Hand-over note after the visit to a robot builder

They build industrial arms and need an RV cycloidal joint reducer, supplied without motor, for a base, shoulder or elbow. Their joint has no other bearing, so the reducer also carries the arm.

- **Output:** 1,078 N m at 15 rpm, ratio 167.7 to 1. Rare emergency stops reach 5,390 N m.
- **Arm load:** 11.8 kN radial together with 2,450 N m of tilting moment.
- **Lost motion:** 1.5 arcminutes at most.
- **Life:** 6,000 hours at rated torque and speed.
- **Room:** 270 mm across, 115 mm long, 25 kg.
- **Motor:** 10 N m, up to 3,000 rpm. Its pinion (module 1, 18 teeth, 20°) enters along the axis on a shaft up to 32 mm thick. Shaft length is open.
- **Robot castings:** they centre on 207 mm at both sides of the mounting flange, 17 mm deep on the motor side and 15 mm on the other. M10 bolts on a 226 mm circle: twelve at 30° steps, plus four at 90° steps, midway between neighbours. The unit must come out of this tight fit without levering.
- **Arm:** 78 mm register, 4 mm deep, and three equal groups of threads 120° apart. Each has M12 on a 98 mm circle at its middle, M12 on 136 mm at its middle and 16° to either side, and M10 on 160 mm, 27° to either side. One 6 mm dowel sits on a 115 mm circle, 8.5° off one group's middle.
- **Surroundings:** factory hall, any attitude, housing up to 60 °C. The castings close the grease space, except between housing and turning output. Cables pass outside.

Volume is 12,000 a year. This is a premium product: precision sells it.

The maker is a transmission firm with turning, milling, gear cutting, broaching, heat treatment and general grinding, but no profile grinder. Suppliers nearby cover castings, forgings, pressings, mouldings, sheet metal and standard parts.

**Design reasoning**

## What the numbers ask for

At 15 rpm the pinion turns at 15 × 167.7 = 2,515 rpm. With an assumed efficiency of 75%, the motor must give 1,078 / (167.7 × 0.75) = 8.6 N m. The arm's radial load and tilting moment together equal 11.8 kN acting 208 mm above the reducer's middle. The lost motion is the hard target: 1.5 arcminutes is only 0.02 mm at a radius of 46.5 mm, so the crank bearings can have no play.

## Splitting the ratio

The ratio is 1 + pins × gear teeth / 18, so pins times teeth must make 3,000.

- **30 pins, 100 teeth:** the cranks stand at radius 59 and the 102 mm gears reach 220 mm across. They will not pass the robot's 207 mm bore.
- **50 pins, 60 teeth:** the cranks stand at radius 39. A 47 mm crank bearing then comes within 15.5 mm of the axis and cuts into the path of the 32 mm motor shaft.
- **40 pins, 75 teeth:** the cranks stand at radius 46.5, and everything fits.

I take the last. The arm's three groups of threads leave room for three cranks between them. As 75 + 18 divides by three, identical gears mesh with all cranks in phase.

## Two discs against one

A single disc with a 1.5 mm throw would push the pin ring sideways with 1,078 / (40 × 0.0015) = 18 kN, turning with the cranks. That exceeds the arm's own radial load. Two opposed discs cancel this force and leave a couple of about 9 kN × 15 mm = 135 N m.

Each disc has 39 lobes. They stand a quarter pitch off the crank bores, so the same disc turned over runs in the opposite phase.

## Bearings on a tight crank circle

If one disc takes 55% of the torque, each of its crank bearings sees 0.55 × 1,078 / (3 × 0.0465) = 4.3 kN, plus a part that turns with the throw. I estimate a mean of 6.4 kN. Sixteen rollers of 6 × 13.8 mm run directly between a 30 mm eccentric and a 42 mm raceway in the disc. With an expected rating of 39.7 kN, one set lasts (39.7 / 6.4)^(10/3) = 440 million turns, or about 12,000 hours at 600 rpm. The disc keeps 6 mm webs round its raceways.

The crank ends run in taper roller bearings 30204. Their 47 mm cups leave 4 mm of iron under the main bearing seat; the 52 mm cups of the next size would leave 1.5 mm. Play of 0.01 mm here costs 0.01 / 46.5 rad, or 0.74 arcminutes, so the cups are pressed in and a ground shim on each crank sets 2 to 2.2 kN of preload.

## Carrying the arm

Two thin angular contact bearings, 148 × 190 × 17 at 40°, sit either side of the pin ring. Back to back, their load centres lie 47 + 2 × 84.5 × tan 40° = 189 mm apart; face to face it would be 95 mm. The upper one then takes 11.8 / 2 + 2,450 / 189 = 18.9 kN. A spacer ground for each unit sets 4 to 5 kN of preload. The bearings are made to order.

## A carrier in two halves

The discs must go in between the two ends of the cranks, so the carrier splits. Three posts, cast in one with the output half, pass through windows in the discs with 0.5 mm to spare at full throw. Six M12 screws clamp the end plate to them. At 110 N m each gives about 60 kN, and with friction of 0.15 the joint holds 6 × 60 × 54.3 × 0.15 = 2,900 N m. Half the shock, 2,695 N m, crosses it, and so does 7.1 kN from the lower main bearing, which uses up the margin. Three taper pins locate the halves and carry what friction does not. One stands 2 mm off the pattern, so the pair closes one way only.

## Gears sunk into the output face

A separate gear chamber above the carrier would add the 17 mm pocket depth and bring the length to 119 mm. Instead the gears sit in pockets between the arm's threads. Each is held on its crank's spline by two circlips. The crank's 15 mm waist carries 12 N m at rated torque, 18 MPa in torsion.

## Iron, and precision without a profile grinder

An aluminium case would save nearly 4 kg. At 60 °C, though, its 190 mm seats would grow about 0.08 mm more than the bearings, and the mass limit does not force it. Case, carrier and end plate are sand cast in ductile iron.

- **Case:** one broach cuts all forty pin grooves in a pass. Lands, bearing seats and spigots are then ground from those grooves.
- **Discs:** forged 100Cr6, hardened through. The flat of a grinding wheel generates the lobes, and the roots are relieved so that it can run out.
- **Pins:** headed from 100Cr6 wire, centreless ground and sorted into five grades 0.002 mm apart, to suit each case and its discs.
- **Cranks and gears:** forged 16MnCr5, hobbed and carburised; the crank's spline is left tough. Dots mark the timing tooth and its gap.
- **Washers, shims, spacer:** C45, stamped or turned, then ground.

## Closing and opening the unit

With the carrier face down, the upper circlips, cups and main bearing go in, then the case. Cranks, discs, roller sets, washers and cones are built up aside and lowered in as one. They pass the empty pin ring by 0.3 mm. The pins slide in afterwards, then the end plate with its bearings, the taper pins and the screws. The unit is turned over for gears and seal.

For service, gears and seal come off from the arm side. The taper pins have drawing threads, and two M10 jacking threads push the flange off its fit. The carrier halves are ground together and must stay paired. No cables or hoses pass through; the central passage is 36 mm, for the pinion.

## Check against the brief

- **Ratio, interfaces:** met: 1 + 40 × 75 / 18 = 167.7; 207 mm spigots 17 and 15 mm long, sixteen M10 holes on 226 mm, a 78 × 4 mm register, the arm's threads and dowel where asked, and a 36 mm passage for the 32 mm shaft.
- **Removal:** not shown yet. The two jacking threads serve only if the robot's castings leave them within reach, which the robot builder must confirm.
- **Room:** met, 245 mm across of 270 and 102 mm long of 115.
- **Mass:** met on an estimate of 20 kg, against 25 allowed, to be weighed.
- **Motor:** 8.6 N m of 10, if the 75% holds; to be tested. Speed is met, 2,515 rpm of 3,000.
- **Rated torque and arm load:** to be tested, with the main bearing ratings confirmed by their supplier.
- **Lost motion:** to be tested. I expect 0.4 to 0.6 arcminutes from the pins, 0.2 from the splines and 0.16 from the gears, under 1 in all.
- **Life:** missed for the unit as a whole. One roller set exceeds 6,000 hours, but the six together have a rating life of only about 3,300, and the taper bearings lower that further. There is no room for larger rollers without thinning the discs' webs. Before release, the cranks and their bearings must be laid out anew, so that all the bearings together last 6,000 hours. The model still has the cranks and bearings as described here.
- **Shock:** to be tested. The rollers' static safety is only just above 1, about where dents begin, even for rare stops, so the new layout of the cranks must raise it too.
- **Heat, attitude and sealing:** to be tested. A fluororubber lip seal closes the gap at the output.
- **Volume:** to be tested against the shop's capacity. Lobe grinding takes an estimated two hours a disc, or 48,000 machine hours a year. A profile grinder is the first investment to weigh. Without it, those hours fill six machines day and night, and the firm must confirm that it can provide them.
- **Cost:** not costed.

Two further points stay open. Groove accuracy of 0.003 mm rests on the broach and needs its own gauge. The crank preload allows only about 0.01 mm in shim thickness, so the way to measure and grind each shim must be settled before release.

design.py (build123d, millimetres) builds the pieces and their assembly, and ends with product, the parts list, where each made piece names the folder of its shop programs. Its other words: bodies: what moves as one, the first standing still; joins: how the copies of a body hold; joints: a tree, each at 0 in the pose drawn; loops: pins that close a linkage; couples: gears, screws, belts and cables; order: each copy with the way it comes from, and how far; show: about six seconds of the product at work; stands: false if it is held, hung or bolted down; mounted: what a wall, door or bench holds; part_of: the larger machine; yearly: how many are made in a year; spec: the ratings, loads, sizes and flows of such a product.

FILE: design.py
"""RV cycloidal joint reducer, 1078 N m at 15 rpm: three cranks, two discs, forty pins."""

import math

from build123d import *


EDGE = 0.5  # broken edges and small lead-ins
LEAD = 1  # lead-in of bearing seats and spigots
END_PLAY = 0.1  # at each side of discs, cages and pins

# Cycloid stage
PINS = 40
LOBES = PINS - 1
PIN_CIRCLE = 165
PIN_D = 7
PIN_PHASE = 5.5  # direction of the first groove
# Lobes are ground within 0.002 and grooves broached within 0.003 of their places. The output has 0.4 to 0.6 minutes of
# backlash from the pins, 0.2 from the splines and 0.16 from the spur gears.
PIN_PLAY = 0.005  # under the groove's size, for the middle one of five grades
PIN_GRADE = 0.002  # from one grade of pins to the next
THROW = 1.5
ECCENTRIC_D = 30
ECCENTRIC_W = 15
RING_Z = 29  # underside of the pin ring
MID_Z = RING_Z + ECCENTRIC_W
RING_TOP = MID_Z + ECCENTRIC_W
PIN_L = 2 * (ECCENTRIC_W - END_PLAY)

# Spur stage: the pinion belongs to the robot's motor
CRANKS = 3
MODULE = 1
GEAR_TEETH = 75
PINION_TEETH = 18
PRESSURE_ANGLE = 20
BACKLASH = 0.07  # outlasts the 0.05 that the quench may take
CRANK_R = MODULE * (GEAR_TEETH + PINION_TEETH) / 2
RATIO = 1 + PINS * GEAR_TEETH / PINION_TEETH

# Main bearings: angular contact, back to back
MAIN_BORE = 148
MAIN_SEAT = MAIN_BORE + 0.02  # m5
MAIN_OD = 190
MAIN_HOUSING = MAIN_OD + 0.015  # H6, the outer rings slide in
MAIN_W = 17
MAIN_BALL = 11
MAIN_BALLS = 38
MAIN_LIP_D = 167  # the outer ring's back covers the pin ends
MAIN_CORNER = 1.1  # at the inner ring's back
MAIN_SETBACK = 0.5  # of the inner ring's nose, which stays clear of the discs under preload
SHOULDER_D = 162  # backs the upper inner ring
RIM_D = 158  # backs the lower one, and leaves its edge free for a puller
SEAT_BLEND = 1  # ground in one with seat and shoulder, which carry the tilting moment
UNDERCUT = 0.5  # grinding relief at the outer rings' shoulders
UNDERCUT_W = 2
SPACER_T = 2  # ground to give 4 to 5 kN of preload
SPACER_SPARE = 0.9  # on the blank: 0.5 for the bearings' widths, 0.25 for preload, 0.07 for the shoulders, 0.08 to clean up
SPACER_BORE = MAIN_BORE + 0.3

# Crank bearings: taper roller bearing 30204
JOURNAL_D = 20
JOURNAL_SEAT = JOURNAL_D + 0.015  # m5
CUP_D = 47
CUP_SEAT = CUP_D - 0.02  # N6, a light press: play of the cups would be backlash at the output
TAPER_W = 15.25
CONE_W = 14
CUP_W = 12
TAPER_ROLLERS = 14
TAPER_ROLLER_L = 9.5
CUP_ANGLE = 13
ROLLER_LEAN = 11
TAPER_APEX = 79  # from the cup's back to where the cones meet
ROLLER_REACH = 88.5  # from there to a roller's middle
WASHER_D = 38
WASHER_T = 2
WASHER_BORE = JOURNAL_D + 0.3
SHIM_T = 1  # ground to give 2 to 2.2 kN of preload with the cups pressed home
SHIM_SPARE = 0.6  # on the blank: 0.18 for the preload, 0.27 for circlips, grooves and crank, 0.15 to clean up
SHIM_BORE = 39
SHIM_D = CUP_D - 0.3
CUP_BACK = ECCENTRIC_W + WASHER_T + TAPER_W  # from the crank's middle

# Eccentric bearings: roller and cage sets 30 x 42
ROLLER_D = 6
ROLLER_L = 13.8
ROLLERS = 16
CAGE_T = 3
RACE_EDGE = 0.3  # lead-in of both raceways

# Bore circlip DIN 472 47 x 1.75 and its groove
BORE_CLIP_T = 1.75
BORE_CLIP_LUG = 6.4
BORE_CLIP_B = 4.4
BORE_CLIP_HOLE = 2.5
BORE_CLIP_GAP = 7.3
BORE_GROOVE_D = 49.5
BORE_GROOVE_W = 1.85
UPPER_CLIP_Z = MID_Z + CUP_BACK
LOWER_CLIP_Z = MID_Z - CUP_BACK - SHIM_T - BORE_CLIP_T
UPPER_GROOVE_Z = UPPER_CLIP_Z + BORE_CLIP_T - BORE_GROOVE_W

# Shaft circlip DIN 471 19 x 1.2 and its groove
GEAR_CLIP_T = 1.2
GEAR_CLIP_LUG = 3.9
GEAR_CLIP_B = 2.5
GEAR_CLIP_HOLE = 2
GEAR_CLIP_WIDE = 4
GEAR_CLIP_GAP = 3.6
GEAR_CLIP_TURN = 45
GEAR_GROOVE_D = 18
GEAR_GROOVE_W = 1.3

# Case
FLANGE_D = 245
FLANGE_T = 18
FLANGE_Z = 17  # height of the spigot that centres the motor plate
FLANGE_TOP = FLANGE_Z + FLANGE_T
PILOT_D = 207  # h7, both sides of the flange
PILOT_BLEND = 0.3  # into the flange; the lead-in of the robot's bore clears it
BAND_TOP = FLANGE_TOP + 15
BODY_D = 206
CASE_TOP = FLANGE_TOP + 53
RING_BORE = 164.6
BOLT_CIRCLE = 226
BOLT_HOLE = 11  # ISO 273 clearance for M10
BOLT_ANGLES = sorted([*range(15, 360, 30), *range(30, 360, 90)])
JACK_THREAD = 10
JACK_ANGLES = (150, 330)
SEAL_OD = 198
SEAL_W = 8
SEAL_PRESS = 0.4  # on the diameter, a fifth of the 1 mm rubber cover
LIP_PRESS = 0.8  # on the diameter
SEAL_Z = CASE_TOP - EDGE - SEAL_W

# Output carrier
CARRIER_D = 180
FACE_Z = CASE_TOP + 14
SEAL_LEAD = (0.8, 1.6)  # across and along the nose that the seal's lip passes
SHOULDER_Z = RING_TOP + MAIN_W
HEAD_Z = SHOULDER_Z + 1  # clears the outer ring
POCKET_D = 79
POCKET_EDGE = 0.3
POCKET_Z = FACE_Z - 17
REGISTER_D = 78  # H7, centres the robot's arm
REGISTER_Z = FACE_Z - 4
WELL_D = 65
INPUT_BORE = 36  # passage for the motor's pinion
LAND_ANGLE = 180 / CRANKS  # lands and posts lie between the cranks
LARGE_THREAD = 12
LARGE_HOLES = ((49, 0), (68, -16), (68, 0), (68, 16))  # radius, and angle from the land's middle
SMALL_THREAD = 10
SMALL_HOLES = ((80, -27), (80, 27))
LOCATOR_D = 6  # H7, for the arm's ISO 8734 dowel
LOCATOR_AT = (57.5, LAND_ANGLE + 8.5)
LOCATOR_DEPTH = 12
PITCH = {10: 1.5, 12: 1.75}  # ISO 261 coarse
TAP_DRILL = {10: 8.5, 12: 10.2}
THREAD_DEPTH = {10: 15, 12: 18}  # of full thread
TAP_LEAD = 2.5  # pitches of unfinished thread beyond it
DRILL_POINT = 140
REAM_STOCK = 0.2

# Posts and end plate
POST_SCREWS = ((53, -12), (53, 12))  # along and across a land
POST_DOWEL = (40, 0)
KEY_DOWEL = (38, 0)  # on the first post, so that the paired halves close one way only
POST_CORNER = 12  # radius round each screw and dowel
PLATE_Z = 1  # the end plate turns clear of the motor plate
SPACER_Z = RING_Z - MAIN_W - SPACER_T
SCREW_D = 12  # ISO 4762 M12 x 35
SCREW_L = 35
SCREW_HEAD = 18
SCREW_KEY = 10
SCREW_HOLE = 13.5  # ISO 273 medium
COUNTERBORE_D = 20  # DIN 974
SCREW_Z = PLATE_Z + SCREW_D + 1
POST_THREAD = SCREW_Z + SCREW_L + 2 - RING_Z  # full thread, to 2 past the screw's tip
DOWEL_D = 10  # small end of an ISO 8736 taper pin
DOWEL_L = 45
DOWEL_TAPER = 1 / 50
DOWEL_THREAD = 6  # draws the pin out
DOWEL_THREAD_L = 10
DOWEL_PRESS = 0.02  # driven 1 past hand tight
DOWEL_TIP = PLATE_Z + 1 + DOWEL_L
DOWEL_DEPTH = DOWEL_TIP + 2 - RING_Z  # of the taper in the post

# Cycloidal disc
DISC_W = ECCENTRIC_W - 2 * END_PLAY
DISC_HOLE = INPUT_BORE + 2 * THROW
DISC_BORE = ECCENTRIC_D + 2 * ROLLER_D
CLAMP_HOLE = 6.6  # holds the disc while its lobes are cut
CLAMP_HOLES = ((68, -36), (68, 36))
WINDOW_CORNER = POST_CORNER + THROW + 0.5
CIRCLE_RELIEF = 0.06  # the lobes are generated for a pin circle this much smaller in radius
PIN_RELIEF = 0.042  # and thinner pins: flanks stay tight, tips run clear
ROOT_D = 6  # relief between two lobes, where the grinding wheel runs out
ROOT_CIRCLE = 160.1
FLANK_START = 0.5  # share from root to tip at which the cycloid has turned from hollow to round
FLANK_RUN_OUT = 1.3  # straight on from there into the relief, so that no loaded pin reaches the relief's edge
LOBE_EDGE = 0.3  # leads the pins in
LOBE_PHASE = 90 / LOBES  # a quarter lobe, so the same disc turned over runs in opposite phase

# Spur gear
GEAR_D = MODULE * (GEAR_TEETH + 2)
GEAR_W = 7
GEAR_Z = FACE_Z - 8 - GEAR_W
RECESS_D = 39
RECESS_DEPTH = 0.8
HUB_W = GEAR_W - RECESS_DEPTH
TIMING_AT = (11, 0)  # a dot by the spline gap that takes the crank's marked tooth
TIMING_D = 1

# Crankshaft, heights from its middle; involute spline, topped to the circlips' shaft size
SPLINE_TEETH = 14
SPLINE_MODULE = 1.25
SPLINE_ANGLE = 25  # the hob nearest to the usual 30 degrees
SPLINE_SHIFT = 0.3
SPLINE_D = 19
SPLINE_ROOT = SPLINE_MODULE * (SPLINE_TEETH - 2.5 + 2 * SPLINE_SHIFT)
SPLINE_PLAY = 0.02  # gears are paired with cranks after hardening
HUB_BORE = 16
HUB_ROOT = SPLINE_D + 0.4
CRANK_TOP = FACE_Z - 4.5 - MID_Z
JOURNAL_END = ECCENTRIC_W + WASHER_T + CONE_W
CLIP_GROOVES = (GEAR_Z - MID_Z - GEAR_GROOVE_W, GEAR_Z - MID_Z + HUB_W)
SPLINE_Z = CLIP_GROOVES[0] - 1.5
RUN_OUT_D = 15  # the spline cutter runs out here
RUN_OUT_CORNER = 1.5
NECK_D = 26  # grinding relief between the eccentrics
RELIEF_D = 19.4  # grinding relief beside them
RELIEF_W = 1
CENTRE_D = 3.5  # 60 degree centre holes
MARK_AT = (7, 0)  # marks the tooth on the upper eccentric's side: a drilled dot for a dab of paint

OUTPUT_TURN = 101.2  # direction of the first crank
CRANK_TURN = (PINS * PIN_PHASE - LOBES * (OUTPUT_TURN + LOBE_PHASE)) % 360  # direction of the timing marks, at which the lobes mesh

UP = (Align.CENTER, Align.CENTER, Align.MIN)
DOWN = (Align.CENTER, Align.CENTER, Align.MAX)


def polar(radius, angle):
    return radius * math.cos(math.radians(angle)), radius * math.sin(math.radians(angle))


def turned(point, angle):
    cos, sin = polar(1, angle)
    return point[0] * cos - point[1] * sin, point[0] * sin + point[1] * cos


def on_lands(points):
    """The given points of one land, on all three."""
    return [turned(point, angle + LAND_ANGLE) for angle in CRANK_ANGLES for point in points]


CRANK_ANGLES = [360 * k / CRANKS for k in range(CRANKS)]
CRANK_POINTS = [polar(CRANK_R, angle) for angle in CRANK_ANGLES]
PIN_ANGLES = [PIN_PHASE + 360 * k / PINS for k in range(PINS)]
PIN_POINTS = [polar(PIN_CIRCLE / 2, angle) for angle in PIN_ANGLES]
ROOT_ANGLES = [LOBE_PHASE + 360 * k / LOBES for k in range(LOBES)]
BOLT_POINTS = [polar(BOLT_CIRCLE / 2, angle) for angle in BOLT_ANGLES]
JACK_POINTS = [polar(BOLT_CIRCLE / 2, angle) for angle in JACK_ANGLES]
LARGE_POINTS = on_lands([polar(*hole) for hole in LARGE_HOLES])
SMALL_POINTS = on_lands([polar(*hole) for hole in SMALL_HOLES])
CLAMP_POINTS = on_lands([polar(*hole) for hole in CLAMP_HOLES])
SCREW_POINTS = on_lands(POST_SCREWS)
DOWEL_POINTS = on_lands([KEY_DOWEL])[:1] + on_lands([POST_DOWEL])[1:]


def point_length(diameter, angle=DRILL_POINT):
    return diameter / 2 / math.tan(math.radians(angle / 2))


def tap_depth(thread, length):
    return length + TAP_LEAD * PITCH[thread]


def drill_depth(thread, length):
    return tap_depth(thread, length) + 2 * PITCH[thread]


def taper_bore(z):
    """The diameter of a taper pin's hole, which runs on from the end plate into the post."""
    return DOWEL_D - DOWEL_PRESS + DOWEL_TAPER * (DOWEL_TIP - z)


def half_section(*points):
    """A sketch through (radius, z) points, to revolve about z."""
    with BuildSketch(Plane.XZ) as section:
        with BuildLine():
            Polyline(*points, close=True)
        make_face()
    return section.sketch


def tapped_hole(thread, length):
    """Countersink, thread, tap drill and point, from z = 0 down."""
    major, core, depth, drilled = thread / 2, TAP_DRILL[thread] / 2, tap_depth(thread, length), drill_depth(thread, length)
    with BuildPart() as hole:
        revolve(half_section((0, 0), (major + EDGE, 0), (major, -EDGE), (major, -depth), (core, -depth), (core, -drilled),
                             (0, -drilled - point_length(2 * core))), Axis.Z)
    return hole.part


def dowel_hole(diameter, depth, taper=0):
    """A blind fitted hole of that diameter at its bottom, from z = 0 down."""
    mouth, radius, core = (diameter + taper * depth) / 2, diameter / 2, round(diameter - REAM_STOCK, 1) / 2
    with BuildPart() as hole:
        revolve(half_section((0, 0), (mouth + EDGE, 0), (mouth - taper * EDGE / 2, -EDGE), (radius, -depth), (core, -depth),
                             (core, -depth - LEAD), (0, -depth - LEAD - point_length(2 * core))), Axis.Z)
    return hole.part


def through_bore(diameter, low, high, edge=EDGE):
    """A bore with a lead-in at each end."""
    radius = diameter / 2
    with BuildPart() as bore:
        revolve(half_section((0, low), (radius + edge, low), (radius, low + edge), (radius, high - edge), (radius + edge, high), (0, high)), Axis.Z)
    return bore.part


def post_outlines(corner):
    """Three rounded triangles: the carrier's posts, or the discs' windows round them."""
    with BuildSketch() as post:
        Polygon(POST_DOWEL, *POST_SCREWS, align=None)
        offset(amount=corner)
    with BuildSketch() as posts:
        with PolarLocations(0, CRANKS, LAND_ANGLE):
            add(post.sketch)
    return posts.sketch


def flank(module, teeth, angle, root, tip, shift=0, thinner=0):
    """(radius, degrees from the tooth's middle) along an involute flank, from root to tip."""
    alpha = math.radians(angle)
    base = module * teeth / 2 * math.cos(alpha)
    half = (module * (math.pi / 2 + 2 * shift * math.tan(alpha)) - thinner) / (module * teeth) + math.tan(alpha) - alpha
    radii = [(root + (tip - root) * k / 4) / 2 for k in range(5)]
    rolls = [math.acos(min(base / radius, 1)) for radius in radii]
    return [(radius, math.degrees(half - math.tan(roll) + roll)) for radius, roll in zip(radii, rolls)]


GEAR_FLANK = flank(MODULE, GEAR_TEETH, PRESSURE_ANGLE, GEAR_D - 4.5 * MODULE, GEAR_D, thinner=BACKLASH)
SPLINE_FLANK = flank(SPLINE_MODULE, SPLINE_TEETH, SPLINE_ANGLE, SPLINE_ROOT, HUB_ROOT, SPLINE_SHIFT, SPLINE_PLAY)
HUB_FLANK = flank(SPLINE_MODULE, SPLINE_TEETH, SPLINE_ANGLE, HUB_BORE, HUB_ROOT, SPLINE_SHIFT)


def toothed_outline(teeth, side):
    """A wheel with that flank on both sides of each tooth, and a tooth on +x."""
    (root, foot), (tip, land), step = side[0], side[-1], 360 / teeth
    with BuildSketch() as wheel:
        with BuildLine():
            for middle in (k * step for k in range(teeth)):
                Spline(*[polar(radius, middle - angle) for radius, angle in side])
                CenterArc((0, 0), tip, middle - land, 2 * land)
                Spline(*[polar(radius, middle + angle) for radius, angle in reversed(side)])
                CenterArc((0, 0), root, middle + foot, step - 2 * foot)
        make_face()
    return wheel.sketch


def lobe_point(share, stock=0):
    """The disc's outline from one tip (share -1) through the root on +x (0) to the next tip (1), with that stock on it."""
    angle = share * abs(share) * 180 / LOBES
    ring, swing = Vector(polar(PIN_CIRCLE / 2 - CIRCLE_RELIEF, angle)), Vector(polar(THROW, PINS * angle))
    contact = ring - swing - (ring - swing * PINS).normalized() * (PIN_D / 2 - PIN_RELIEF - stock)
    return contact.X, contact.Y


def lobe_flank(steps):
    """One flank from its foot in the root's relief: a straight run-out, then that many steps along the cycloid to the tip."""
    start = Vector(lobe_point(FLANK_START))
    foot = start + (Vector(lobe_point(FLANK_START, FLANK_RUN_OUT)) - start).rotate(Axis.Z, -90)
    return [(foot.X, foot.Y), *(lobe_point(FLANK_START + (1 - FLANK_START) * k / steps) for k in range(steps + 1))]


def corner_at(builder, radius, z):
    """The round edge of a revolved body at that place."""
    return builder.edges().filter_by(GeomType.CIRCLE).sort_by_distance((radius, 0, z))[0]


def flat_ring(outer, bore, thickness):
    with BuildPart() as ring:
        with BuildSketch():
            Circle(outer / 2)
            Circle(bore / 2, mode=Mode.SUBTRACT)
        extrude(amount=thickness)
    return ring.part


def make_case():
    flange, pilot, body, seat, seal, ring = (d / 2 for d in (FLANGE_D, PILOT_D, BODY_D, MAIN_HOUSING, SEAL_OD, RING_BORE))
    outside = [(pilot - LEAD, 0), (pilot, LEAD), (pilot, FLANGE_Z), (flange - LEAD, FLANGE_Z), (flange, FLANGE_Z + LEAD),
               (flange, FLANGE_TOP - LEAD), (flange - LEAD, FLANGE_TOP), (pilot, FLANGE_TOP), (pilot, BAND_TOP - EDGE),
               (body, BAND_TOP), (body, CASE_TOP - EDGE), (body - EDGE, CASE_TOP)]
    inside = [(seal + EDGE, CASE_TOP), (seal, CASE_TOP - LEAD), (seal, SEAL_Z), (seat + EDGE, SEAL_Z), (seat, SEAL_Z - EDGE),
              (seat, RING_TOP), (ring, RING_TOP), (ring, RING_Z), (seat, RING_Z), (seat, LEAD), (seat + LEAD, 0)]
    with BuildPart() as case:
        revolve(half_section(*outside, *inside), Axis.Z)
        fillet([corner_at(case, pilot, z) for z in (FLANGE_Z, FLANGE_TOP)], PILOT_BLEND)
        with Locations((0, 0, RING_Z - UNDERCUT_W), (0, 0, RING_TOP)):
            Cylinder(seat + UNDERCUT, UNDERCUT_W, align=UP, mode=Mode.SUBTRACT)
        with BuildSketch(Plane.XY.offset(RING_Z)):  # half-round pin grooves, broached instead of form-ground
            with Locations(PIN_POINTS):
                Circle(PIN_D / 2)
        extrude(amount=RING_TOP - RING_Z, mode=Mode.SUBTRACT)
        with Locations([(x, y, RING_Z) for x, y in PIN_POINTS]):  # the pins' lead-ins
            Cone(PIN_D / 2 + EDGE, PIN_D / 2 - EDGE, 2 * EDGE, align=UP, mode=Mode.SUBTRACT)
        with Locations(BOLT_POINTS):
            add(through_bore(BOLT_HOLE, FLANGE_Z, FLANGE_TOP), mode=Mode.SUBTRACT)
        with Locations(JACK_POINTS):
            add(through_bore(JACK_THREAD, FLANGE_Z, FLANGE_TOP), mode=Mode.SUBTRACT)
    return case.part


def make_output_carrier():
    head, seat, shoulder, register, well, bore = (d / 2 for d in (CARRIER_D, MAIN_SEAT, SHOULDER_D, REGISTER_D, WELL_D, INPUT_BORE))
    outside = [(seat - LEAD, RING_TOP), (seat, RING_TOP + LEAD), (seat, SHOULDER_Z), (shoulder, SHOULDER_Z), (shoulder, HEAD_Z),
               (head - EDGE, HEAD_Z), (head, HEAD_Z + EDGE), (head, FACE_Z - SEAL_LEAD[1]), (head - SEAL_LEAD[0], FACE_Z)]
    inside = [(register + EDGE, FACE_Z), (register, FACE_Z - EDGE), (register, REGISTER_Z), (well, REGISTER_Z), (well, POCKET_Z),
              (bore + EDGE, POCKET_Z), (bore, POCKET_Z - EDGE), (bore, RING_TOP + EDGE), (bore + EDGE, RING_TOP)]
    with BuildPart() as carrier:
        revolve(half_section(*outside, *inside), Axis.Z)
        fillet(corner_at(carrier, seat, SHOULDER_Z), SEAT_BLEND)
        with BuildSketch(Plane.XY.offset(RING_Z)):  # posts
            add(post_outlines(POST_CORNER))
        extrude(amount=RING_TOP - RING_Z)
        chamfer(carrier.edges().group_by(Axis.Z)[0], EDGE)
        with BuildSketch(Plane.XY.offset(POCKET_Z)):  # gear pockets
            with Locations(CRANK_POINTS):
                Circle(POCKET_D / 2)
        extrude(amount=FACE_Z - POCKET_Z, mode=Mode.SUBTRACT)
        with Locations([(x, y, FACE_Z) for x, y in CRANK_POINTS]):  # their broken edges
            Cone(POCKET_D / 2 - POCKET_EDGE, POCKET_D / 2 + POCKET_EDGE, 2 * POCKET_EDGE, align=DOWN, mode=Mode.SUBTRACT)
        with Locations(CRANK_POINTS):  # cup seats N6 with DIN 472 grooves
            add(through_bore(CUP_SEAT, RING_TOP, POCKET_Z), mode=Mode.SUBTRACT)
            with Locations((0, 0, UPPER_GROOVE_Z)):
                Cylinder(BORE_GROOVE_D / 2, BORE_GROOVE_W, align=UP, mode=Mode.SUBTRACT)
        with Locations((0, 0, FACE_Z)):  # the arm's threads and dowel
            with Locations(LARGE_POINTS):
                add(tapped_hole(LARGE_THREAD, THREAD_DEPTH[LARGE_THREAD]), mode=Mode.SUBTRACT)
            with Locations(SMALL_POINTS):
                add(tapped_hole(SMALL_THREAD, THREAD_DEPTH[SMALL_THREAD]), mode=Mode.SUBTRACT)
            with Locations(polar(*LOCATOR_AT)):
                add(dowel_hole(LOCATOR_D, LOCATOR_DEPTH), mode=Mode.SUBTRACT)
        with Locations((0, 0, RING_Z)):  # the end plate's threads and dowels
            with Locations(SCREW_POINTS):
                add(tapped_hole(SCREW_D, POST_THREAD), rotation=(180, 0, 0), mode=Mode.SUBTRACT)
            with Locations(DOWEL_POINTS):
                add(dowel_hole(taper_bore(RING_Z + DOWEL_DEPTH), DOWEL_DEPTH, DOWEL_TAPER), rotation=(180, 0, 0), mode=Mode.SUBTRACT)
    return carrier.part


def make_end_plate():
    seat, rim = MAIN_SEAT / 2, RIM_D / 2
    with BuildPart() as plate:  # finished in one with its carrier, and kept with it
        revolve(half_section((0, PLATE_Z), (rim - EDGE, PLATE_Z), (rim, PLATE_Z + EDGE), (rim, SPACER_Z), (seat, SPACER_Z),
                             (seat, RING_Z - LEAD), (seat - LEAD, RING_Z), (0, RING_Z)), Axis.Z)
        fillet(corner_at(plate, seat, SPACER_Z), SEAT_BLEND)
        add(through_bore(INPUT_BORE, PLATE_Z, RING_Z, LEAD), mode=Mode.SUBTRACT)
        with Locations(CRANK_POINTS):  # cup seats N6 with DIN 472 grooves
            add(through_bore(CUP_SEAT, PLATE_Z, RING_Z), mode=Mode.SUBTRACT)
            with Locations((0, 0, LOWER_CLIP_Z)):
                Cylinder(BORE_GROOVE_D / 2, BORE_GROOVE_W, align=UP, mode=Mode.SUBTRACT)
        with Locations([Location((x, y, PLATE_Z), (180, 0, 0)) for x, y in SCREW_POINTS]):
            CounterBoreHole(SCREW_HOLE / 2, COUNTERBORE_D / 2, SCREW_Z - PLATE_Z)
        with Locations([(x, y, PLATE_Z) for x, y in DOWEL_POINTS]):  # for ISO 8736 taper pins
            mouth = taper_bore(PLATE_Z) / 2
            Cone(mouth, taper_bore(RING_Z) / 2, RING_Z - PLATE_Z, align=UP, mode=Mode.SUBTRACT)
            Cone(mouth + EDGE, mouth - EDGE, 2 * EDGE, align=UP, mode=Mode.SUBTRACT)
    return plate.part


def make_cycloidal_disc():
    rising = lobe_flank(12)
    falling = [(x, -y) for x, y in reversed(rising)]
    gap = falling[-2:] + rising[:2]
    lobe = rising[1:] + [turned(point, 360 / LOBES) for point in falling[1:-1]]
    with BuildPart() as disc:
        with BuildSketch(Plane.XY.offset(-DISC_W / 2)):
            with BuildLine():
                for root in ROOT_ANGLES:
                    Polyline(*[turned(point, root) for point in gap])
                    Spline(*[turned(point, root) for point in lobe])
            make_face()
            # The lobes are ground with a flat wheel, not a formed one, so the roots are relieved
            with PolarLocations(ROOT_CIRCLE / 2, LOBES, LOBE_PHASE):
                Circle(ROOT_D / 2, mode=Mode.SUBTRACT)
            Circle(DISC_HOLE / 2, mode=Mode.SUBTRACT)
            add(post_outlines(WINDOW_CORNER), mode=Mode.SUBTRACT)
            with Locations(CLAMP_POINTS):
                Circle(CLAMP_HOLE / 2, mode=Mode.SUBTRACT)
        extrude(amount=DISC_W)
        chamfer([edge for face in disc.faces().filter_by(Plane.XY) for edge in face.outer_wire().edges()], LOBE_EDGE)
        with Locations(CRANK_POINTS):  # the rollers' outer raceways
            add(through_bore(DISC_BORE, -DISC_W / 2, DISC_W / 2, RACE_EDGE), mode=Mode.SUBTRACT)
    return disc.part


def make_crankshaft():
    journal, relief, waist, spline, centre = (d / 2 for d in (JOURNAL_SEAT, RELIEF_D, RUN_OUT_D, SPLINE_D, CENTRE_D))
    seat, sink = ECCENTRIC_W + RELIEF_W, point_length(CENTRE_D, 60)
    with BuildPart() as crank:
        revolve(half_section((0, sink - JOURNAL_END), (centre, -JOURNAL_END), (journal - EDGE, -JOURNAL_END), (journal, LEAD - JOURNAL_END),
                             (journal, -seat), (relief, -seat), (relief, seat), (journal, seat), (journal, JOURNAL_END - LEAD),
                             (journal - EDGE, JOURNAL_END), (waist, JOURNAL_END), (waist, SPLINE_Z), (spline, SPLINE_Z),
                             (spline, CRANK_TOP - EDGE), (spline - EDGE, CRANK_TOP), (centre, CRANK_TOP), (0, CRANK_TOP - sink)), Axis.Z)
        fillet(corner_at(crank, waist, JOURNAL_END), RUN_OUT_CORNER)
        Cylinder(NECK_D / 2, RELIEF_W)
        for side in (1, -1):  # opposed eccentrics
            with BuildSketch(Plane.XY.offset(side * RELIEF_W / 2)):
                with Locations((side * THROW, 0)):
                    Circle(ECCENTRIC_D / 2)
            extrude(amount=side * (ECCENTRIC_W - RELIEF_W / 2))
        rims = crank.edges().filter_by(GeomType.CIRCLE).group_by(SortBy.RADIUS)[-1].sort_by(Axis.Z)
        chamfer([rims[0], rims[-1]], RACE_EDGE)
        for z in CLIP_GROOVES:  # DIN 471 grooves, one at each side of the gear
            with Locations((0, 0, z)):
                add(flat_ring(JOURNAL_D, GEAR_GROOVE_D, GEAR_GROOVE_W), mode=Mode.SUBTRACT)
        with BuildSketch(Plane.XY.offset(SPLINE_Z)):
            Circle(journal)
            add(toothed_outline(SPLINE_TEETH, SPLINE_FLANK), mode=Mode.SUBTRACT)
        extrude(amount=CRANK_TOP - SPLINE_Z, mode=Mode.SUBTRACT)
        with Locations((*MARK_AT, CRANK_TOP)):
            Hole(TIMING_D / 2, TIMING_D / 2)
    return crank.part


def make_spur_gear():
    with BuildPart() as gear:
        with BuildSketch():
            add(toothed_outline(GEAR_TEETH, GEAR_FLANK))
            add(toothed_outline(SPLINE_TEETH, HUB_FLANK), mode=Mode.SUBTRACT)  # timed to the tooth on +x
        extrude(amount=GEAR_W)
        with Locations((0, 0, HUB_W)):
            Cylinder(RECESS_D / 2, RECESS_DEPTH, align=UP, mode=Mode.SUBTRACT)
        Cone(HUB_BORE / 2 + LEAD, HUB_BORE / 2 - LEAD, 2 * LEAD, align=UP, mode=Mode.SUBTRACT)  # lead-in
        with Locations((*TIMING_AT, HUB_W)):
            Hole(TIMING_D / 2, TIMING_D / 2)
    return gear.part


def make_ring_pin():
    with BuildPart() as pin:
        Cylinder((PIN_D - PIN_PLAY) / 2, PIN_L, align=UP)
        chamfer(pin.edges().filter_by(GeomType.CIRCLE), EDGE)
    return pin.part


def make_crank_washer():
    return flat_ring(WASHER_D, WASHER_BORE, WASHER_T)


def make_crank_shim():
    return flat_ring(SHIM_D, SHIM_BORE, SHIM_T)


def make_preload_spacer():
    with BuildPart() as spacer:  # its chamfer goes over the end plate's blend
        add(flat_ring(RIM_D, SPACER_BORE, SPACER_T))
        chamfer(corner_at(spacer, SPACER_BORE / 2, 0), MAIN_CORNER)
    return spacer.part


# Bought parts. A main bearing has its outer ring's back on z = 0, a taper bearing its cup's back.
BALL_R = (MAIN_BORE + MAIN_OD) / 4


def main_ring(*points):
    with BuildPart() as ring:
        revolve(half_section(*points), Axis.Z)
        with Locations((0, 0, MAIN_W / 2)):
            Torus(BALL_R, MAIN_BALL / 2 + 0.02, mode=Mode.SUBTRACT)
    return ring.part


def make_main_outer_ring():
    outer, lip, high, low = MAIN_OD / 2, MAIN_LIP_D / 2, BALL_R + 0.15 * MAIN_BALL, BALL_R + 0.48 * MAIN_BALL
    return main_ring((lip, 0), (outer - LEAD, 0), (outer, LEAD), (outer, MAIN_W - EDGE), (outer - EDGE, MAIN_W), (low, MAIN_W),
                     (low, MAIN_W / 2), (high, MAIN_W / 2), (high, MAIN_W / 5), (lip, MAIN_W / 8))


def make_main_inner_ring():
    bore, high, low = MAIN_BORE / 2, BALL_R - 0.15 * MAIN_BALL, BALL_R - 0.48 * MAIN_BALL
    nose = (PIN_CIRCLE - PIN_D) / 2 - EDGE  # turns clear of the pin ends
    return main_ring((bore, MAIN_SETBACK + EDGE), (bore + EDGE, MAIN_SETBACK), (nose, MAIN_SETBACK), (low, MAIN_W / 4),
                     (low, MAIN_W / 2), (high, MAIN_W / 2), (high, MAIN_W), (bore + MAIN_CORNER, MAIN_W), (bore, MAIN_W - MAIN_CORNER))


def make_main_balls():
    with BuildPart() as balls:
        with BuildSketch(Plane.XZ):  # cage
            with Locations((BALL_R, MAIN_W / 2)):
                Rectangle(0.2 * MAIN_BALL, 0.5 * MAIN_BALL)
        revolve(axis=Axis.Z)
        with Locations((0, 0, MAIN_W / 2)):
            with PolarLocations(BALL_R, MAIN_BALLS):
                Sphere(MAIN_BALL / 2)
    return balls.part


def make_taper_cup():
    slope = math.tan(math.radians(CUP_ANGLE))
    with BuildPart() as cup:
        Cylinder(CUP_D / 2, CUP_W, align=UP)
        fillet(cup.edges().filter_by(GeomType.CIRCLE).sort_by(Axis.Z)[0], LEAD)
        Cone(TAPER_APEX * slope + 0.04, (TAPER_APEX + CUP_W) * slope + 0.04, CUP_W, align=UP, mode=Mode.SUBTRACT)
    return cup.part


def make_taper_cone():
    taper, slope, lean = (math.tan(math.radians(a)) for a in (CUP_ANGLE - ROLLER_LEAN, 2 * ROLLER_LEAN - CUP_ANGLE, ROLLER_LEAN))
    bore, front, low, high = JOURNAL_D / 2, TAPER_W - CONE_W, TAPER_W - 0.87 * CONE_W, TAPER_W - 0.19 * CONE_W
    small, large = ((TAPER_APEX + z) * slope + 0.1 for z in (low, high))  # the raceway, between two ribs
    cage = [((TAPER_APEX + z) * lean + out, z) for z, out in ((low - 1, 1), (low - 1, 1.7), (high + 1, 1.7), (high + 1, 1))]
    with BuildPart() as cone:
        revolve(half_section((bore, front), (small + 0.8, front), (small + 0.8, low), (small, low), (large, high), (large + 2, high),
                             (large + 2, TAPER_W), (bore + LEAD, TAPER_W), (bore, TAPER_W - LEAD)), Axis.Z)
        with PolarLocations(0, TAPER_ROLLERS):
            with Locations(Pos(0, 0, -TAPER_APEX) * Rot(0, ROLLER_LEAN, 0) * Pos(0, 0, ROLLER_REACH)):
                Cone((ROLLER_REACH - TAPER_ROLLER_L / 2) * taper, (ROLLER_REACH + TAPER_ROLLER_L / 2) * taper, TAPER_ROLLER_L)
        revolve(half_section(*cage), Axis.Z)
    return cone.part


def make_roller_set():
    middle = (ECCENTRIC_D + ROLLER_D) / 2
    with BuildPart() as rollers:
        Cylinder(middle + CAGE_T / 2, DISC_W)
        Cylinder(middle - CAGE_T / 2, DISC_W, mode=Mode.SUBTRACT)
        with PolarLocations(middle, ROLLERS):
            Cylinder(ROLLER_D / 2 - 0.01, ROLLER_L)  # the rollers are graded to run without play
    return rollers.part


def make_oil_seal():
    shaft, bore = (CARRIER_D - LIP_PRESS) / 2, (SEAL_OD + SEAL_PRESS) / 2
    casing = [(bore - 2, SEAL_W - 2.5), (bore - 2, 0), (bore - EDGE, 0), (bore, LEAD), (bore, SEAL_W - EDGE), (bore - EDGE, SEAL_W)]
    face = [(bore - 2.5, SEAL_W), (bore - 3, SEAL_W - EDGE), (bore - 3.5, SEAL_W), (shaft + 3, SEAL_W), (shaft + 2, SEAL_W - 1)]
    lips = [(shaft, SEAL_W - 0.5), (shaft, SEAL_W - 1), (shaft + 1.5, SEAL_W - 2.5), (shaft, 2.5), (shaft, 2.2), (shaft + 1.5, 0.7),
            (shaft + 3, 0.7), (shaft + 3, SEAL_W - 2.5)]
    with BuildPart() as seal:
        revolve(half_section(*casing, *face, *lips), Axis.Z)
        with Locations((0, 0, 2.8)):  # garter spring
            Torus(shaft + 3.2, 0.8)
    return seal.part


def make_gear_circlip():
    inner, across = GEAR_GROOVE_D / 2, (GEAR_CLIP_GAP + GEAR_CLIP_WIDE) / 2
    down = math.sqrt((inner + GEAR_CLIP_LUG - GEAR_CLIP_HOLE) ** 2 - across**2)
    with BuildPart() as clip:
        with BuildSketch() as flat:
            with Locations((0, 0.2 * GEAR_CLIP_B)):  # the ring thins towards its lugs
                Circle(inner + 0.8 * GEAR_CLIP_B)
            with Locations((-across, -0.6 * inner), (across, -0.6 * inner)):
                Rectangle(GEAR_CLIP_WIDE, inner + GEAR_CLIP_LUG, align=(Align.CENTER, Align.MAX))
            Circle(inner + GEAR_CLIP_LUG, mode=Mode.INTERSECT)
            Circle(inner, mode=Mode.SUBTRACT)
            Rectangle(GEAR_CLIP_GAP, GEAR_GROOVE_D, align=(Align.CENTER, Align.MAX), mode=Mode.SUBTRACT)
            fillet(flat.vertices(), 0.15 * GEAR_CLIP_B)
            with Locations((-across, -down), (across, -down)):
                Circle(GEAR_CLIP_HOLE / 2, mode=Mode.SUBTRACT)
        extrude(amount=GEAR_CLIP_T)
    return clip.part


def make_bore_circlip():
    outer, across = BORE_GROOVE_D / 2, BORE_CLIP_GAP / 2 + BORE_CLIP_HOLE
    reach = outer - BORE_CLIP_LUG + BORE_CLIP_HOLE
    turn = math.asin(across / reach)
    with BuildPart() as clip:
        with BuildSketch() as flat:
            Circle(outer + BORE_CLIP_B)
            with Locations((0, -0.2 * BORE_CLIP_B)):  # the ring thins towards its lugs
                Circle(outer - 0.8 * BORE_CLIP_B, mode=Mode.SUBTRACT)
            with Locations(Rot(0, 0, math.degrees(turn)) * Pos(-BORE_CLIP_GAP / 4, -outer)):
                Rectangle(2 * BORE_CLIP_HOLE + BORE_CLIP_GAP / 2, 2 * BORE_CLIP_LUG)
            mirror(about=Plane.YZ)
            Circle(outer, mode=Mode.INTERSECT)
            Rectangle(BORE_CLIP_GAP, BORE_GROOVE_D, align=(Align.CENTER, Align.MAX), mode=Mode.SUBTRACT)
            fillet(flat.vertices(), 0.2 * BORE_CLIP_B)
            with Locations([(side * across, -reach * math.cos(turn)) for side in (-1, 1)]):
                Circle(BORE_CLIP_HOLE / 2, mode=Mode.SUBTRACT)
        extrude(amount=BORE_CLIP_T)
    return clip.part


def make_screw():
    with BuildPart() as screw:
        Cylinder(SCREW_HEAD / 2, SCREW_D, align=UP)
        Cylinder(SCREW_D / 2, SCREW_L, align=DOWN)
        rims = screw.edges().filter_by(GeomType.CIRCLE).sort_by(Axis.Z)
        chamfer([rims[0], rims[-1]], 0.6)
        with BuildSketch(Plane.XY.offset(SCREW_D)):
            RegularPolygon(SCREW_KEY / 2, 6, major_radius=False)
        extrude(amount=-0.55 * SCREW_D, mode=Mode.SUBTRACT)
    return screw.part


def make_dowel():
    with BuildPart() as dowel:
        Cone(DOWEL_D / 2, (DOWEL_D + DOWEL_TAPER * DOWEL_L) / 2, DOWEL_L, align=UP)
        chamfer(dowel.edges().filter_by(GeomType.CIRCLE), EDGE)
        with Locations((0, 0, DOWEL_L)):
            Hole(DOWEL_THREAD / 2, DOWEL_THREAD_L)
    return dowel.part


OUTPUT = Rot(0, 0, OUTPUT_TURN)
OVER = Rot(180, 0, 0)
CRANK_AXES = [turned(point, OUTPUT_TURN) for point in CRANK_POINTS]


def eccentric(side, axis=(0, 0)):
    """The middle of the upper (1) or lower (-1) eccentric of the crank on that axis, or of the disc."""
    x, y = polar(side * THROW, CRANK_TURN)
    return axis[0] + x, axis[1] + y, MID_Z + side * ECCENTRIC_W / 2

if __name__ == "__main__":
    disc, crank, gear, pin = make_cycloidal_disc(), make_crankshaft(), make_spur_gear(), make_ring_pin()
    washer, shim, screw, dowel = make_crank_washer(), make_crank_shim(), make_screw(), make_dowel()
    outer_ring, inner_ring, balls = make_main_outer_ring(), make_main_inner_ring(), make_main_balls()
    cup, cone, rollers = make_taper_cup(), make_taper_cone(), make_roller_set()
    gear_clip, bore_clip = make_gear_circlip(), make_bore_circlip()
    mains = [Pos(0, 0, RING_TOP), Pos(0, 0, RING_Z) * OVER]
    axes = [Pos(*axis) for axis in CRANK_AXES]
    tapers = [axis * end for end in (Pos(0, 0, MID_Z + CUP_BACK) * OVER, Pos(0, 0, MID_Z - CUP_BACK)) for axis in axes]
    timed, lugs = Rot(0, 0, CRANK_TURN), Rot(0, 0, GEAR_CLIP_TURN)
    assembly = Compound(children=[
        Location() * make_case(),  # Case-1
        OUTPUT * make_output_carrier(),  # Output carrier-1
        OUTPUT * make_end_plate(),  # End plate-1
        Pos(eccentric(1)) * OUTPUT * disc,  # Cycloidal disc-1
        Pos(eccentric(-1)) * OUTPUT * OVER * disc,  # Cycloidal disc-2
        *[axis * Pos(0, 0, MID_Z) * timed * crank for axis in axes],  # Crankshaft
        *[axis * Pos(0, 0, GEAR_Z) * timed * gear for axis in axes],  # Spur gear
        *[Pos(x, y, RING_Z + END_PLAY) * pin for x, y in PIN_POINTS],  # Ring pin
        *[axis * Pos(0, 0, z) * washer for z in (RING_TOP, RING_Z - WASHER_T) for axis in axes],  # Crank washer
        *[axis * Pos(0, 0, LOWER_CLIP_Z + BORE_CLIP_T) * shim for axis in axes],  # Crank shim
        Pos(0, 0, SPACER_Z) * make_preload_spacer(),  # Preload spacer-1
        *[place * outer_ring for place in mains],  # Main bearing outer ring
        *[place * inner_ring for place in mains],  # Main bearing inner ring
        *[place * balls for place in mains],  # Main bearing balls
        *[place * cup for place in tapers],  # Taper bearing cup
        *[place * cone for place in tapers],  # Taper bearing cone
        *[Pos(eccentric(side, axis)) * rollers for side in (1, -1) for axis in CRANK_AXES],  # Eccentric bearing
        *[axis * Pos(0, 0, z) * bore_clip for z in (UPPER_CLIP_Z, LOWER_CLIP_Z) for axis in axes],  # Bore circlip
        *[axis * Pos(0, 0, z) * lugs * gear_clip for z in (GEAR_Z + HUB_W, GEAR_Z - GEAR_CLIP_T) for axis in axes],  # Gear circlip
        *[OUTPUT * Pos(x, y, SCREW_Z) * OVER * screw for x, y in SCREW_POINTS],  # Carrier screw
        *[OUTPUT * Pos(x, y, DOWEL_TIP) * OVER * dowel for x, y in DOWEL_POINTS],  # Dowel
        Pos(0, 0, SEAL_Z) * make_oil_seal(),  # Oil seal-1
    ])


def copies(name, numbers):
    return [f"{name}-{n}" for n in numbers]


def main_bearing(n):
    return [f"Main bearing {part}-{n}" for part in ("outer ring", "inner ring", "balls")]


UPPER = range(1, CRANKS + 1)  # copies of a piece that each crank has twice
LOWER = range(CRANKS + 1, 2 * CRANKS + 1)
BOTH = [*UPPER, *LOWER]
ABOVE, BELOW = [0, 0, 1], [0, 0, -1]
RATED_TORQUE = 1078  # N m at 15 rpm
SHOCK_TORQUE = 5 * RATED_TORQUE
EFFICIENCY = 0.75
RADIAL_LOAD = 11800  # N
TILTING_MOMENT = 2450  # N m
# Main bearings, roller sets and seal are sizes that their makers supply to order for such reducers.
MAIN_BEARING = {"bought": f"thin section angular contact ball bearing {MAIN_BORE} x {MAIN_OD} x {MAIN_W}, 40 deg, "
                          f"inner ring {MAIN_W - MAIN_SETBACK} wide",
                "material": "bearing steel 100Cr6", "finish": "ground steel"}
TAPER_BEARING = {"bought": "taper roller bearing 30204, 20 x 47 x 15.25", "material": "bearing steel 100Cr6", "finish": "ground steel"}
CIRCLIP = {"material": "spring steel", "finish": "blackened spring steel", "flexible": True}

product = {
    "name": f"RV cycloidal joint reducer, {RATIO:.1f} to 1",
    "yearly": 12000,
    "part_of": "industrial robot arm",
    "pieces": {
        "Case": {"folder": "case", "material": "ductile iron", "finish": "steel"},
        "Output carrier": {"folder": "output_carrier", "material": "ductile iron", "finish": "ground steel",
                           "threads": [{"male": False, "d": SCREW_D, "pitch": PITCH[SCREW_D], "from": [x, y, RING_Z],
                                        "to": [x, y, RING_Z + tap_depth(SCREW_D, POST_THREAD)]} for x, y in SCREW_POINTS]},
        "End plate": {"folder": "end_plate", "material": "ductile iron", "finish": "steel"},
        "Cycloidal disc": {"folder": "cycloidal_disc", "material": "bearing steel 100Cr6", "finish": "ground steel"},
        "Crankshaft": {"folder": "crankshaft", "material": "case-hardening steel 16MnCr5", "finish": "ground steel"},
        "Spur gear": {"folder": "spur_gear", "material": "case-hardening steel 16MnCr5", "finish": "steel"},
        "Ring pin": {"folder": "ring_pin", "material": "bearing steel 100Cr6", "finish": "ground steel"},
        "Crank washer": {"folder": "crank_washer", "material": "steel C45", "finish": "ground steel"},
        "Crank shim": {"folder": "crank_shim", "material": "steel C45", "finish": "ground steel"},
        "Preload spacer": {"folder": "preload_spacer", "material": "steel C45", "finish": "ground steel"},
        "Main bearing outer ring": {**MAIN_BEARING, "grams": 500},
        "Main bearing inner ring": {**MAIN_BEARING, "grams": 390},
        "Main bearing balls": {**MAIN_BEARING, "grams": 220},
        "Taper bearing cup": {**TAPER_BEARING, "grams": 40},
        "Taper bearing cone": {**TAPER_BEARING, "grams": 80},
        "Eccentric bearing": {"bought": f"needle roller and cage bearing {ECCENTRIC_D} x {DISC_BORE} x {DISC_W}",
                              "material": "bearing steel 100Cr6", "finish": "bright steel", "grams": 61},
        "Bore circlip": {"bought": "bore circlip DIN 472 47 x 1.75, groove 49.5 x 1.85", **CIRCLIP, "grams": 6.5},
        "Gear circlip": {"bought": "shaft circlip DIN 471 19 x 1.2, groove 18 x 1.3", **CIRCLIP, "grams": 1.2},
        # Class 12.9, set in thread-locking adhesive and drawn to 110 N m for 60 kN each
        "Carrier screw": {"bought": f"ISO4762 M{SCREW_D}x{SCREW_L}", "finish": "blackened steel"},
        "Dowel": {"bought": f"taper dowel pin {DOWEL_D} x {DOWEL_L} with M{DOWEL_THREAD} internal thread, ground steel, ISO 8736 A",
                  "material": "steel", "finish": "ground steel", "grams": 28},
        "Oil seal": {"bought": f"rotary shaft seal {CARRIER_D} x {SEAL_OD} x {SEAL_W}, type AS, FKM", "material": "rubber FKM",
                     "finish": "#4a2326 rubber", "grams": 70},
    },
    # Balls, rollers and cages run round at speeds of their own, and the ring pins roll in their grooves
    "bodies": {
        "case": ["Case-1"],
        "carrier": ["Output carrier-1", "End plate-1", "Preload spacer-1", *main_bearing(1)[1:], *main_bearing(2)[1:],
                    *copies("Taper bearing cup", BOTH), *copies("Bore circlip", BOTH), *copies("Crank shim", UPPER),
                    *copies("Carrier screw", BOTH), *copies("Dowel", UPPER)],
        **{f"crank {n}": [f"Crankshaft-{n}", f"Spur gear-{n}",
                          *(copy for name in ("Taper bearing cone", "Crank washer", "Gear circlip") for copy in copies(name, (n, n + CRANKS)))]
           for n in UPPER},
        "upper disc": ["Cycloidal disc-1", *copies("Eccentric bearing", UPPER)],
        "lower disc": ["Cycloidal disc-2", *copies("Eccentric bearing", LOWER)],
    },
    "joins": [
        ["Oil seal-1", "Case-1", "press"],
        ["Main bearing inner ring-1", "Output carrier-1", "press"],
        ["Main bearing inner ring-2", "End plate-1", "press"],
        *[[f"Taper bearing cone-{n + k}", f"Crankshaft-{n}", "press"] for n in UPPER for k in (0, CRANKS)],
        *[[cup, half, "press"] for half, row in (("Output carrier-1", UPPER), ("End plate-1", LOWER)) for cup in copies("Taper bearing cup", row)],
        *[[f"Dowel-{n}", half, "press"] for n in UPPER for half in ("Output carrier-1", "End plate-1")],
    ],
    "joints": [
        {"name": "Output", "type": "hinge", "on": "case", "moves": "carrier", "at": [0, 0, MID_Z], "axis": ABOVE},
        *[{"name": f"crank {n}", "type": "hinge", "on": "carrier", "moves": f"crank {n}", "at": [*axis, MID_Z], "axis": ABOVE}
          for n, axis in enumerate(CRANK_AXES, 1)],
        *[{"name": name, "type": "hinge", "on": "crank 1", "moves": name, "at": eccentric(side, CRANK_AXES[0]), "axis": ABOVE}
          for name, side in (("upper disc", 1), ("lower disc", -1))],
    ],
    "loops": [{"between": [name, f"crank {n}"], "at": eccentric(side, axis), "axis": ABOVE}
              for name, side in (("upper disc", 1), ("lower disc", -1)) for n, axis in enumerate(CRANK_AXES[1:], 2)],
    "couples": [{"follows": "output", "drive": "crank 1", "ratio": -1 / PINS, "between": ["Cycloidal disc-1", "Ring pin-21"]}],
    # The carrier lies face down until its screws are tight. The discs pass the empty pin ring at any angle; the case is then
    # turned until a groove meets a root, and the pins slide in between. Each gear goes on with its dot at the crank's mark.
    "order": [
        {"put": ["Output carrier-1"]},
        {"put": copies("Bore circlip", UPPER), "from": ABOVE, "travel": 30},
        {"put": copies("Taper bearing cup", UPPER), "from": BELOW, "travel": 50},
        {"put": main_bearing(1), "from": BELOW, "travel": 50},
        {"put": ["Case-1"], "from": BELOW, "travel": 60},
        {"group": "crank module", "steps": [
            {"put": ["Cycloidal disc-1"]},
            {"put": copies("Eccentric bearing", UPPER), "from": ABOVE, "travel": 20},
            {"put": copies("Crankshaft", UPPER), "from": BELOW, "travel": 55},
            {"put": ["Cycloidal disc-2"], "from": BELOW, "travel": 35},
            {"put": copies("Eccentric bearing", LOWER), "from": BELOW, "travel": 35},
            {"put": copies("Crank washer", UPPER), "from": ABOVE, "travel": 40},
            {"put": copies("Taper bearing cone", UPPER), "from": ABOVE, "travel": 40},
            {"put": copies("Crank washer", LOWER), "from": BELOW, "travel": 25},
            {"put": copies("Taper bearing cone", LOWER), "from": BELOW, "travel": 25}]},
        {"put": ["@crank module"], "from": BELOW, "travel": 100},
        {"put": copies("Ring pin", range(1, PINS + 1)), "from": BELOW, "travel": 60},
        {"group": "end plate", "steps": [
            {"put": ["End plate-1"]},
            {"put": copies("Bore circlip", LOWER), "from": BELOW, "travel": 20},
            {"put": copies("Crank shim", UPPER), "from": ABOVE, "travel": 25},
            {"put": copies("Taper bearing cup", LOWER), "from": ABOVE, "travel": 25},
            {"put": ["Preload spacer-1"], "from": ABOVE, "travel": 25},
            {"put": main_bearing(2), "from": ABOVE, "travel": 25}]},
        {"put": ["@end plate"], "from": BELOW, "travel": 35},
        {"put": copies("Dowel", UPPER), "from": BELOW, "travel": 50},
        {"put": copies("Carrier screw", BOTH), "from": BELOW, "travel": 55},
        {"put": copies("Gear circlip", LOWER), "from": ABOVE, "travel": 20},
        {"put": copies("Spur gear", UPPER), "from": ABOVE, "travel": 20},
        {"put": copies("Gear circlip", UPPER), "from": ABOVE, "travel": 15},
        {"put": ["Oil seal-1"], "from": ABOVE, "travel": 30},
    ],
    "show": [{"move": {"crank 1": -PINS * swing}, "seconds": seconds} for swing, seconds in ((9, 1.5), (90, 3.5), (60, 1.5))],
    "stands": False,
    "mounted": ["Case-1"],
    "spec": {
        "size": [FLANGE_D, FLANGE_D, FACE_Z],
        "grams": 19000,
        "mates": [["Case-1", f"PCD {BOLT_CIRCLE}"]],
        "loads": [{"joint": "output", "newton_metres": SHOCK_TORQUE},
                  {"on": "Output carrier-1", "newtons": RADIAL_LOAD, "way": [1, 0, 0], "at": [0, 0, MID_Z + 1000 * TILTING_MOMENT / RADIAL_LOAD]}],
        "work": [{"drive": "crank 1", "by": "motor", "out": "output", "travel": 360 / PINS, "newtons": 1000 * RATED_TORQUE,
                  "rated": 1000 * RATED_TORQUE / PINS / EFFICIENCY}],  # the three cranks' torque together
    },
}
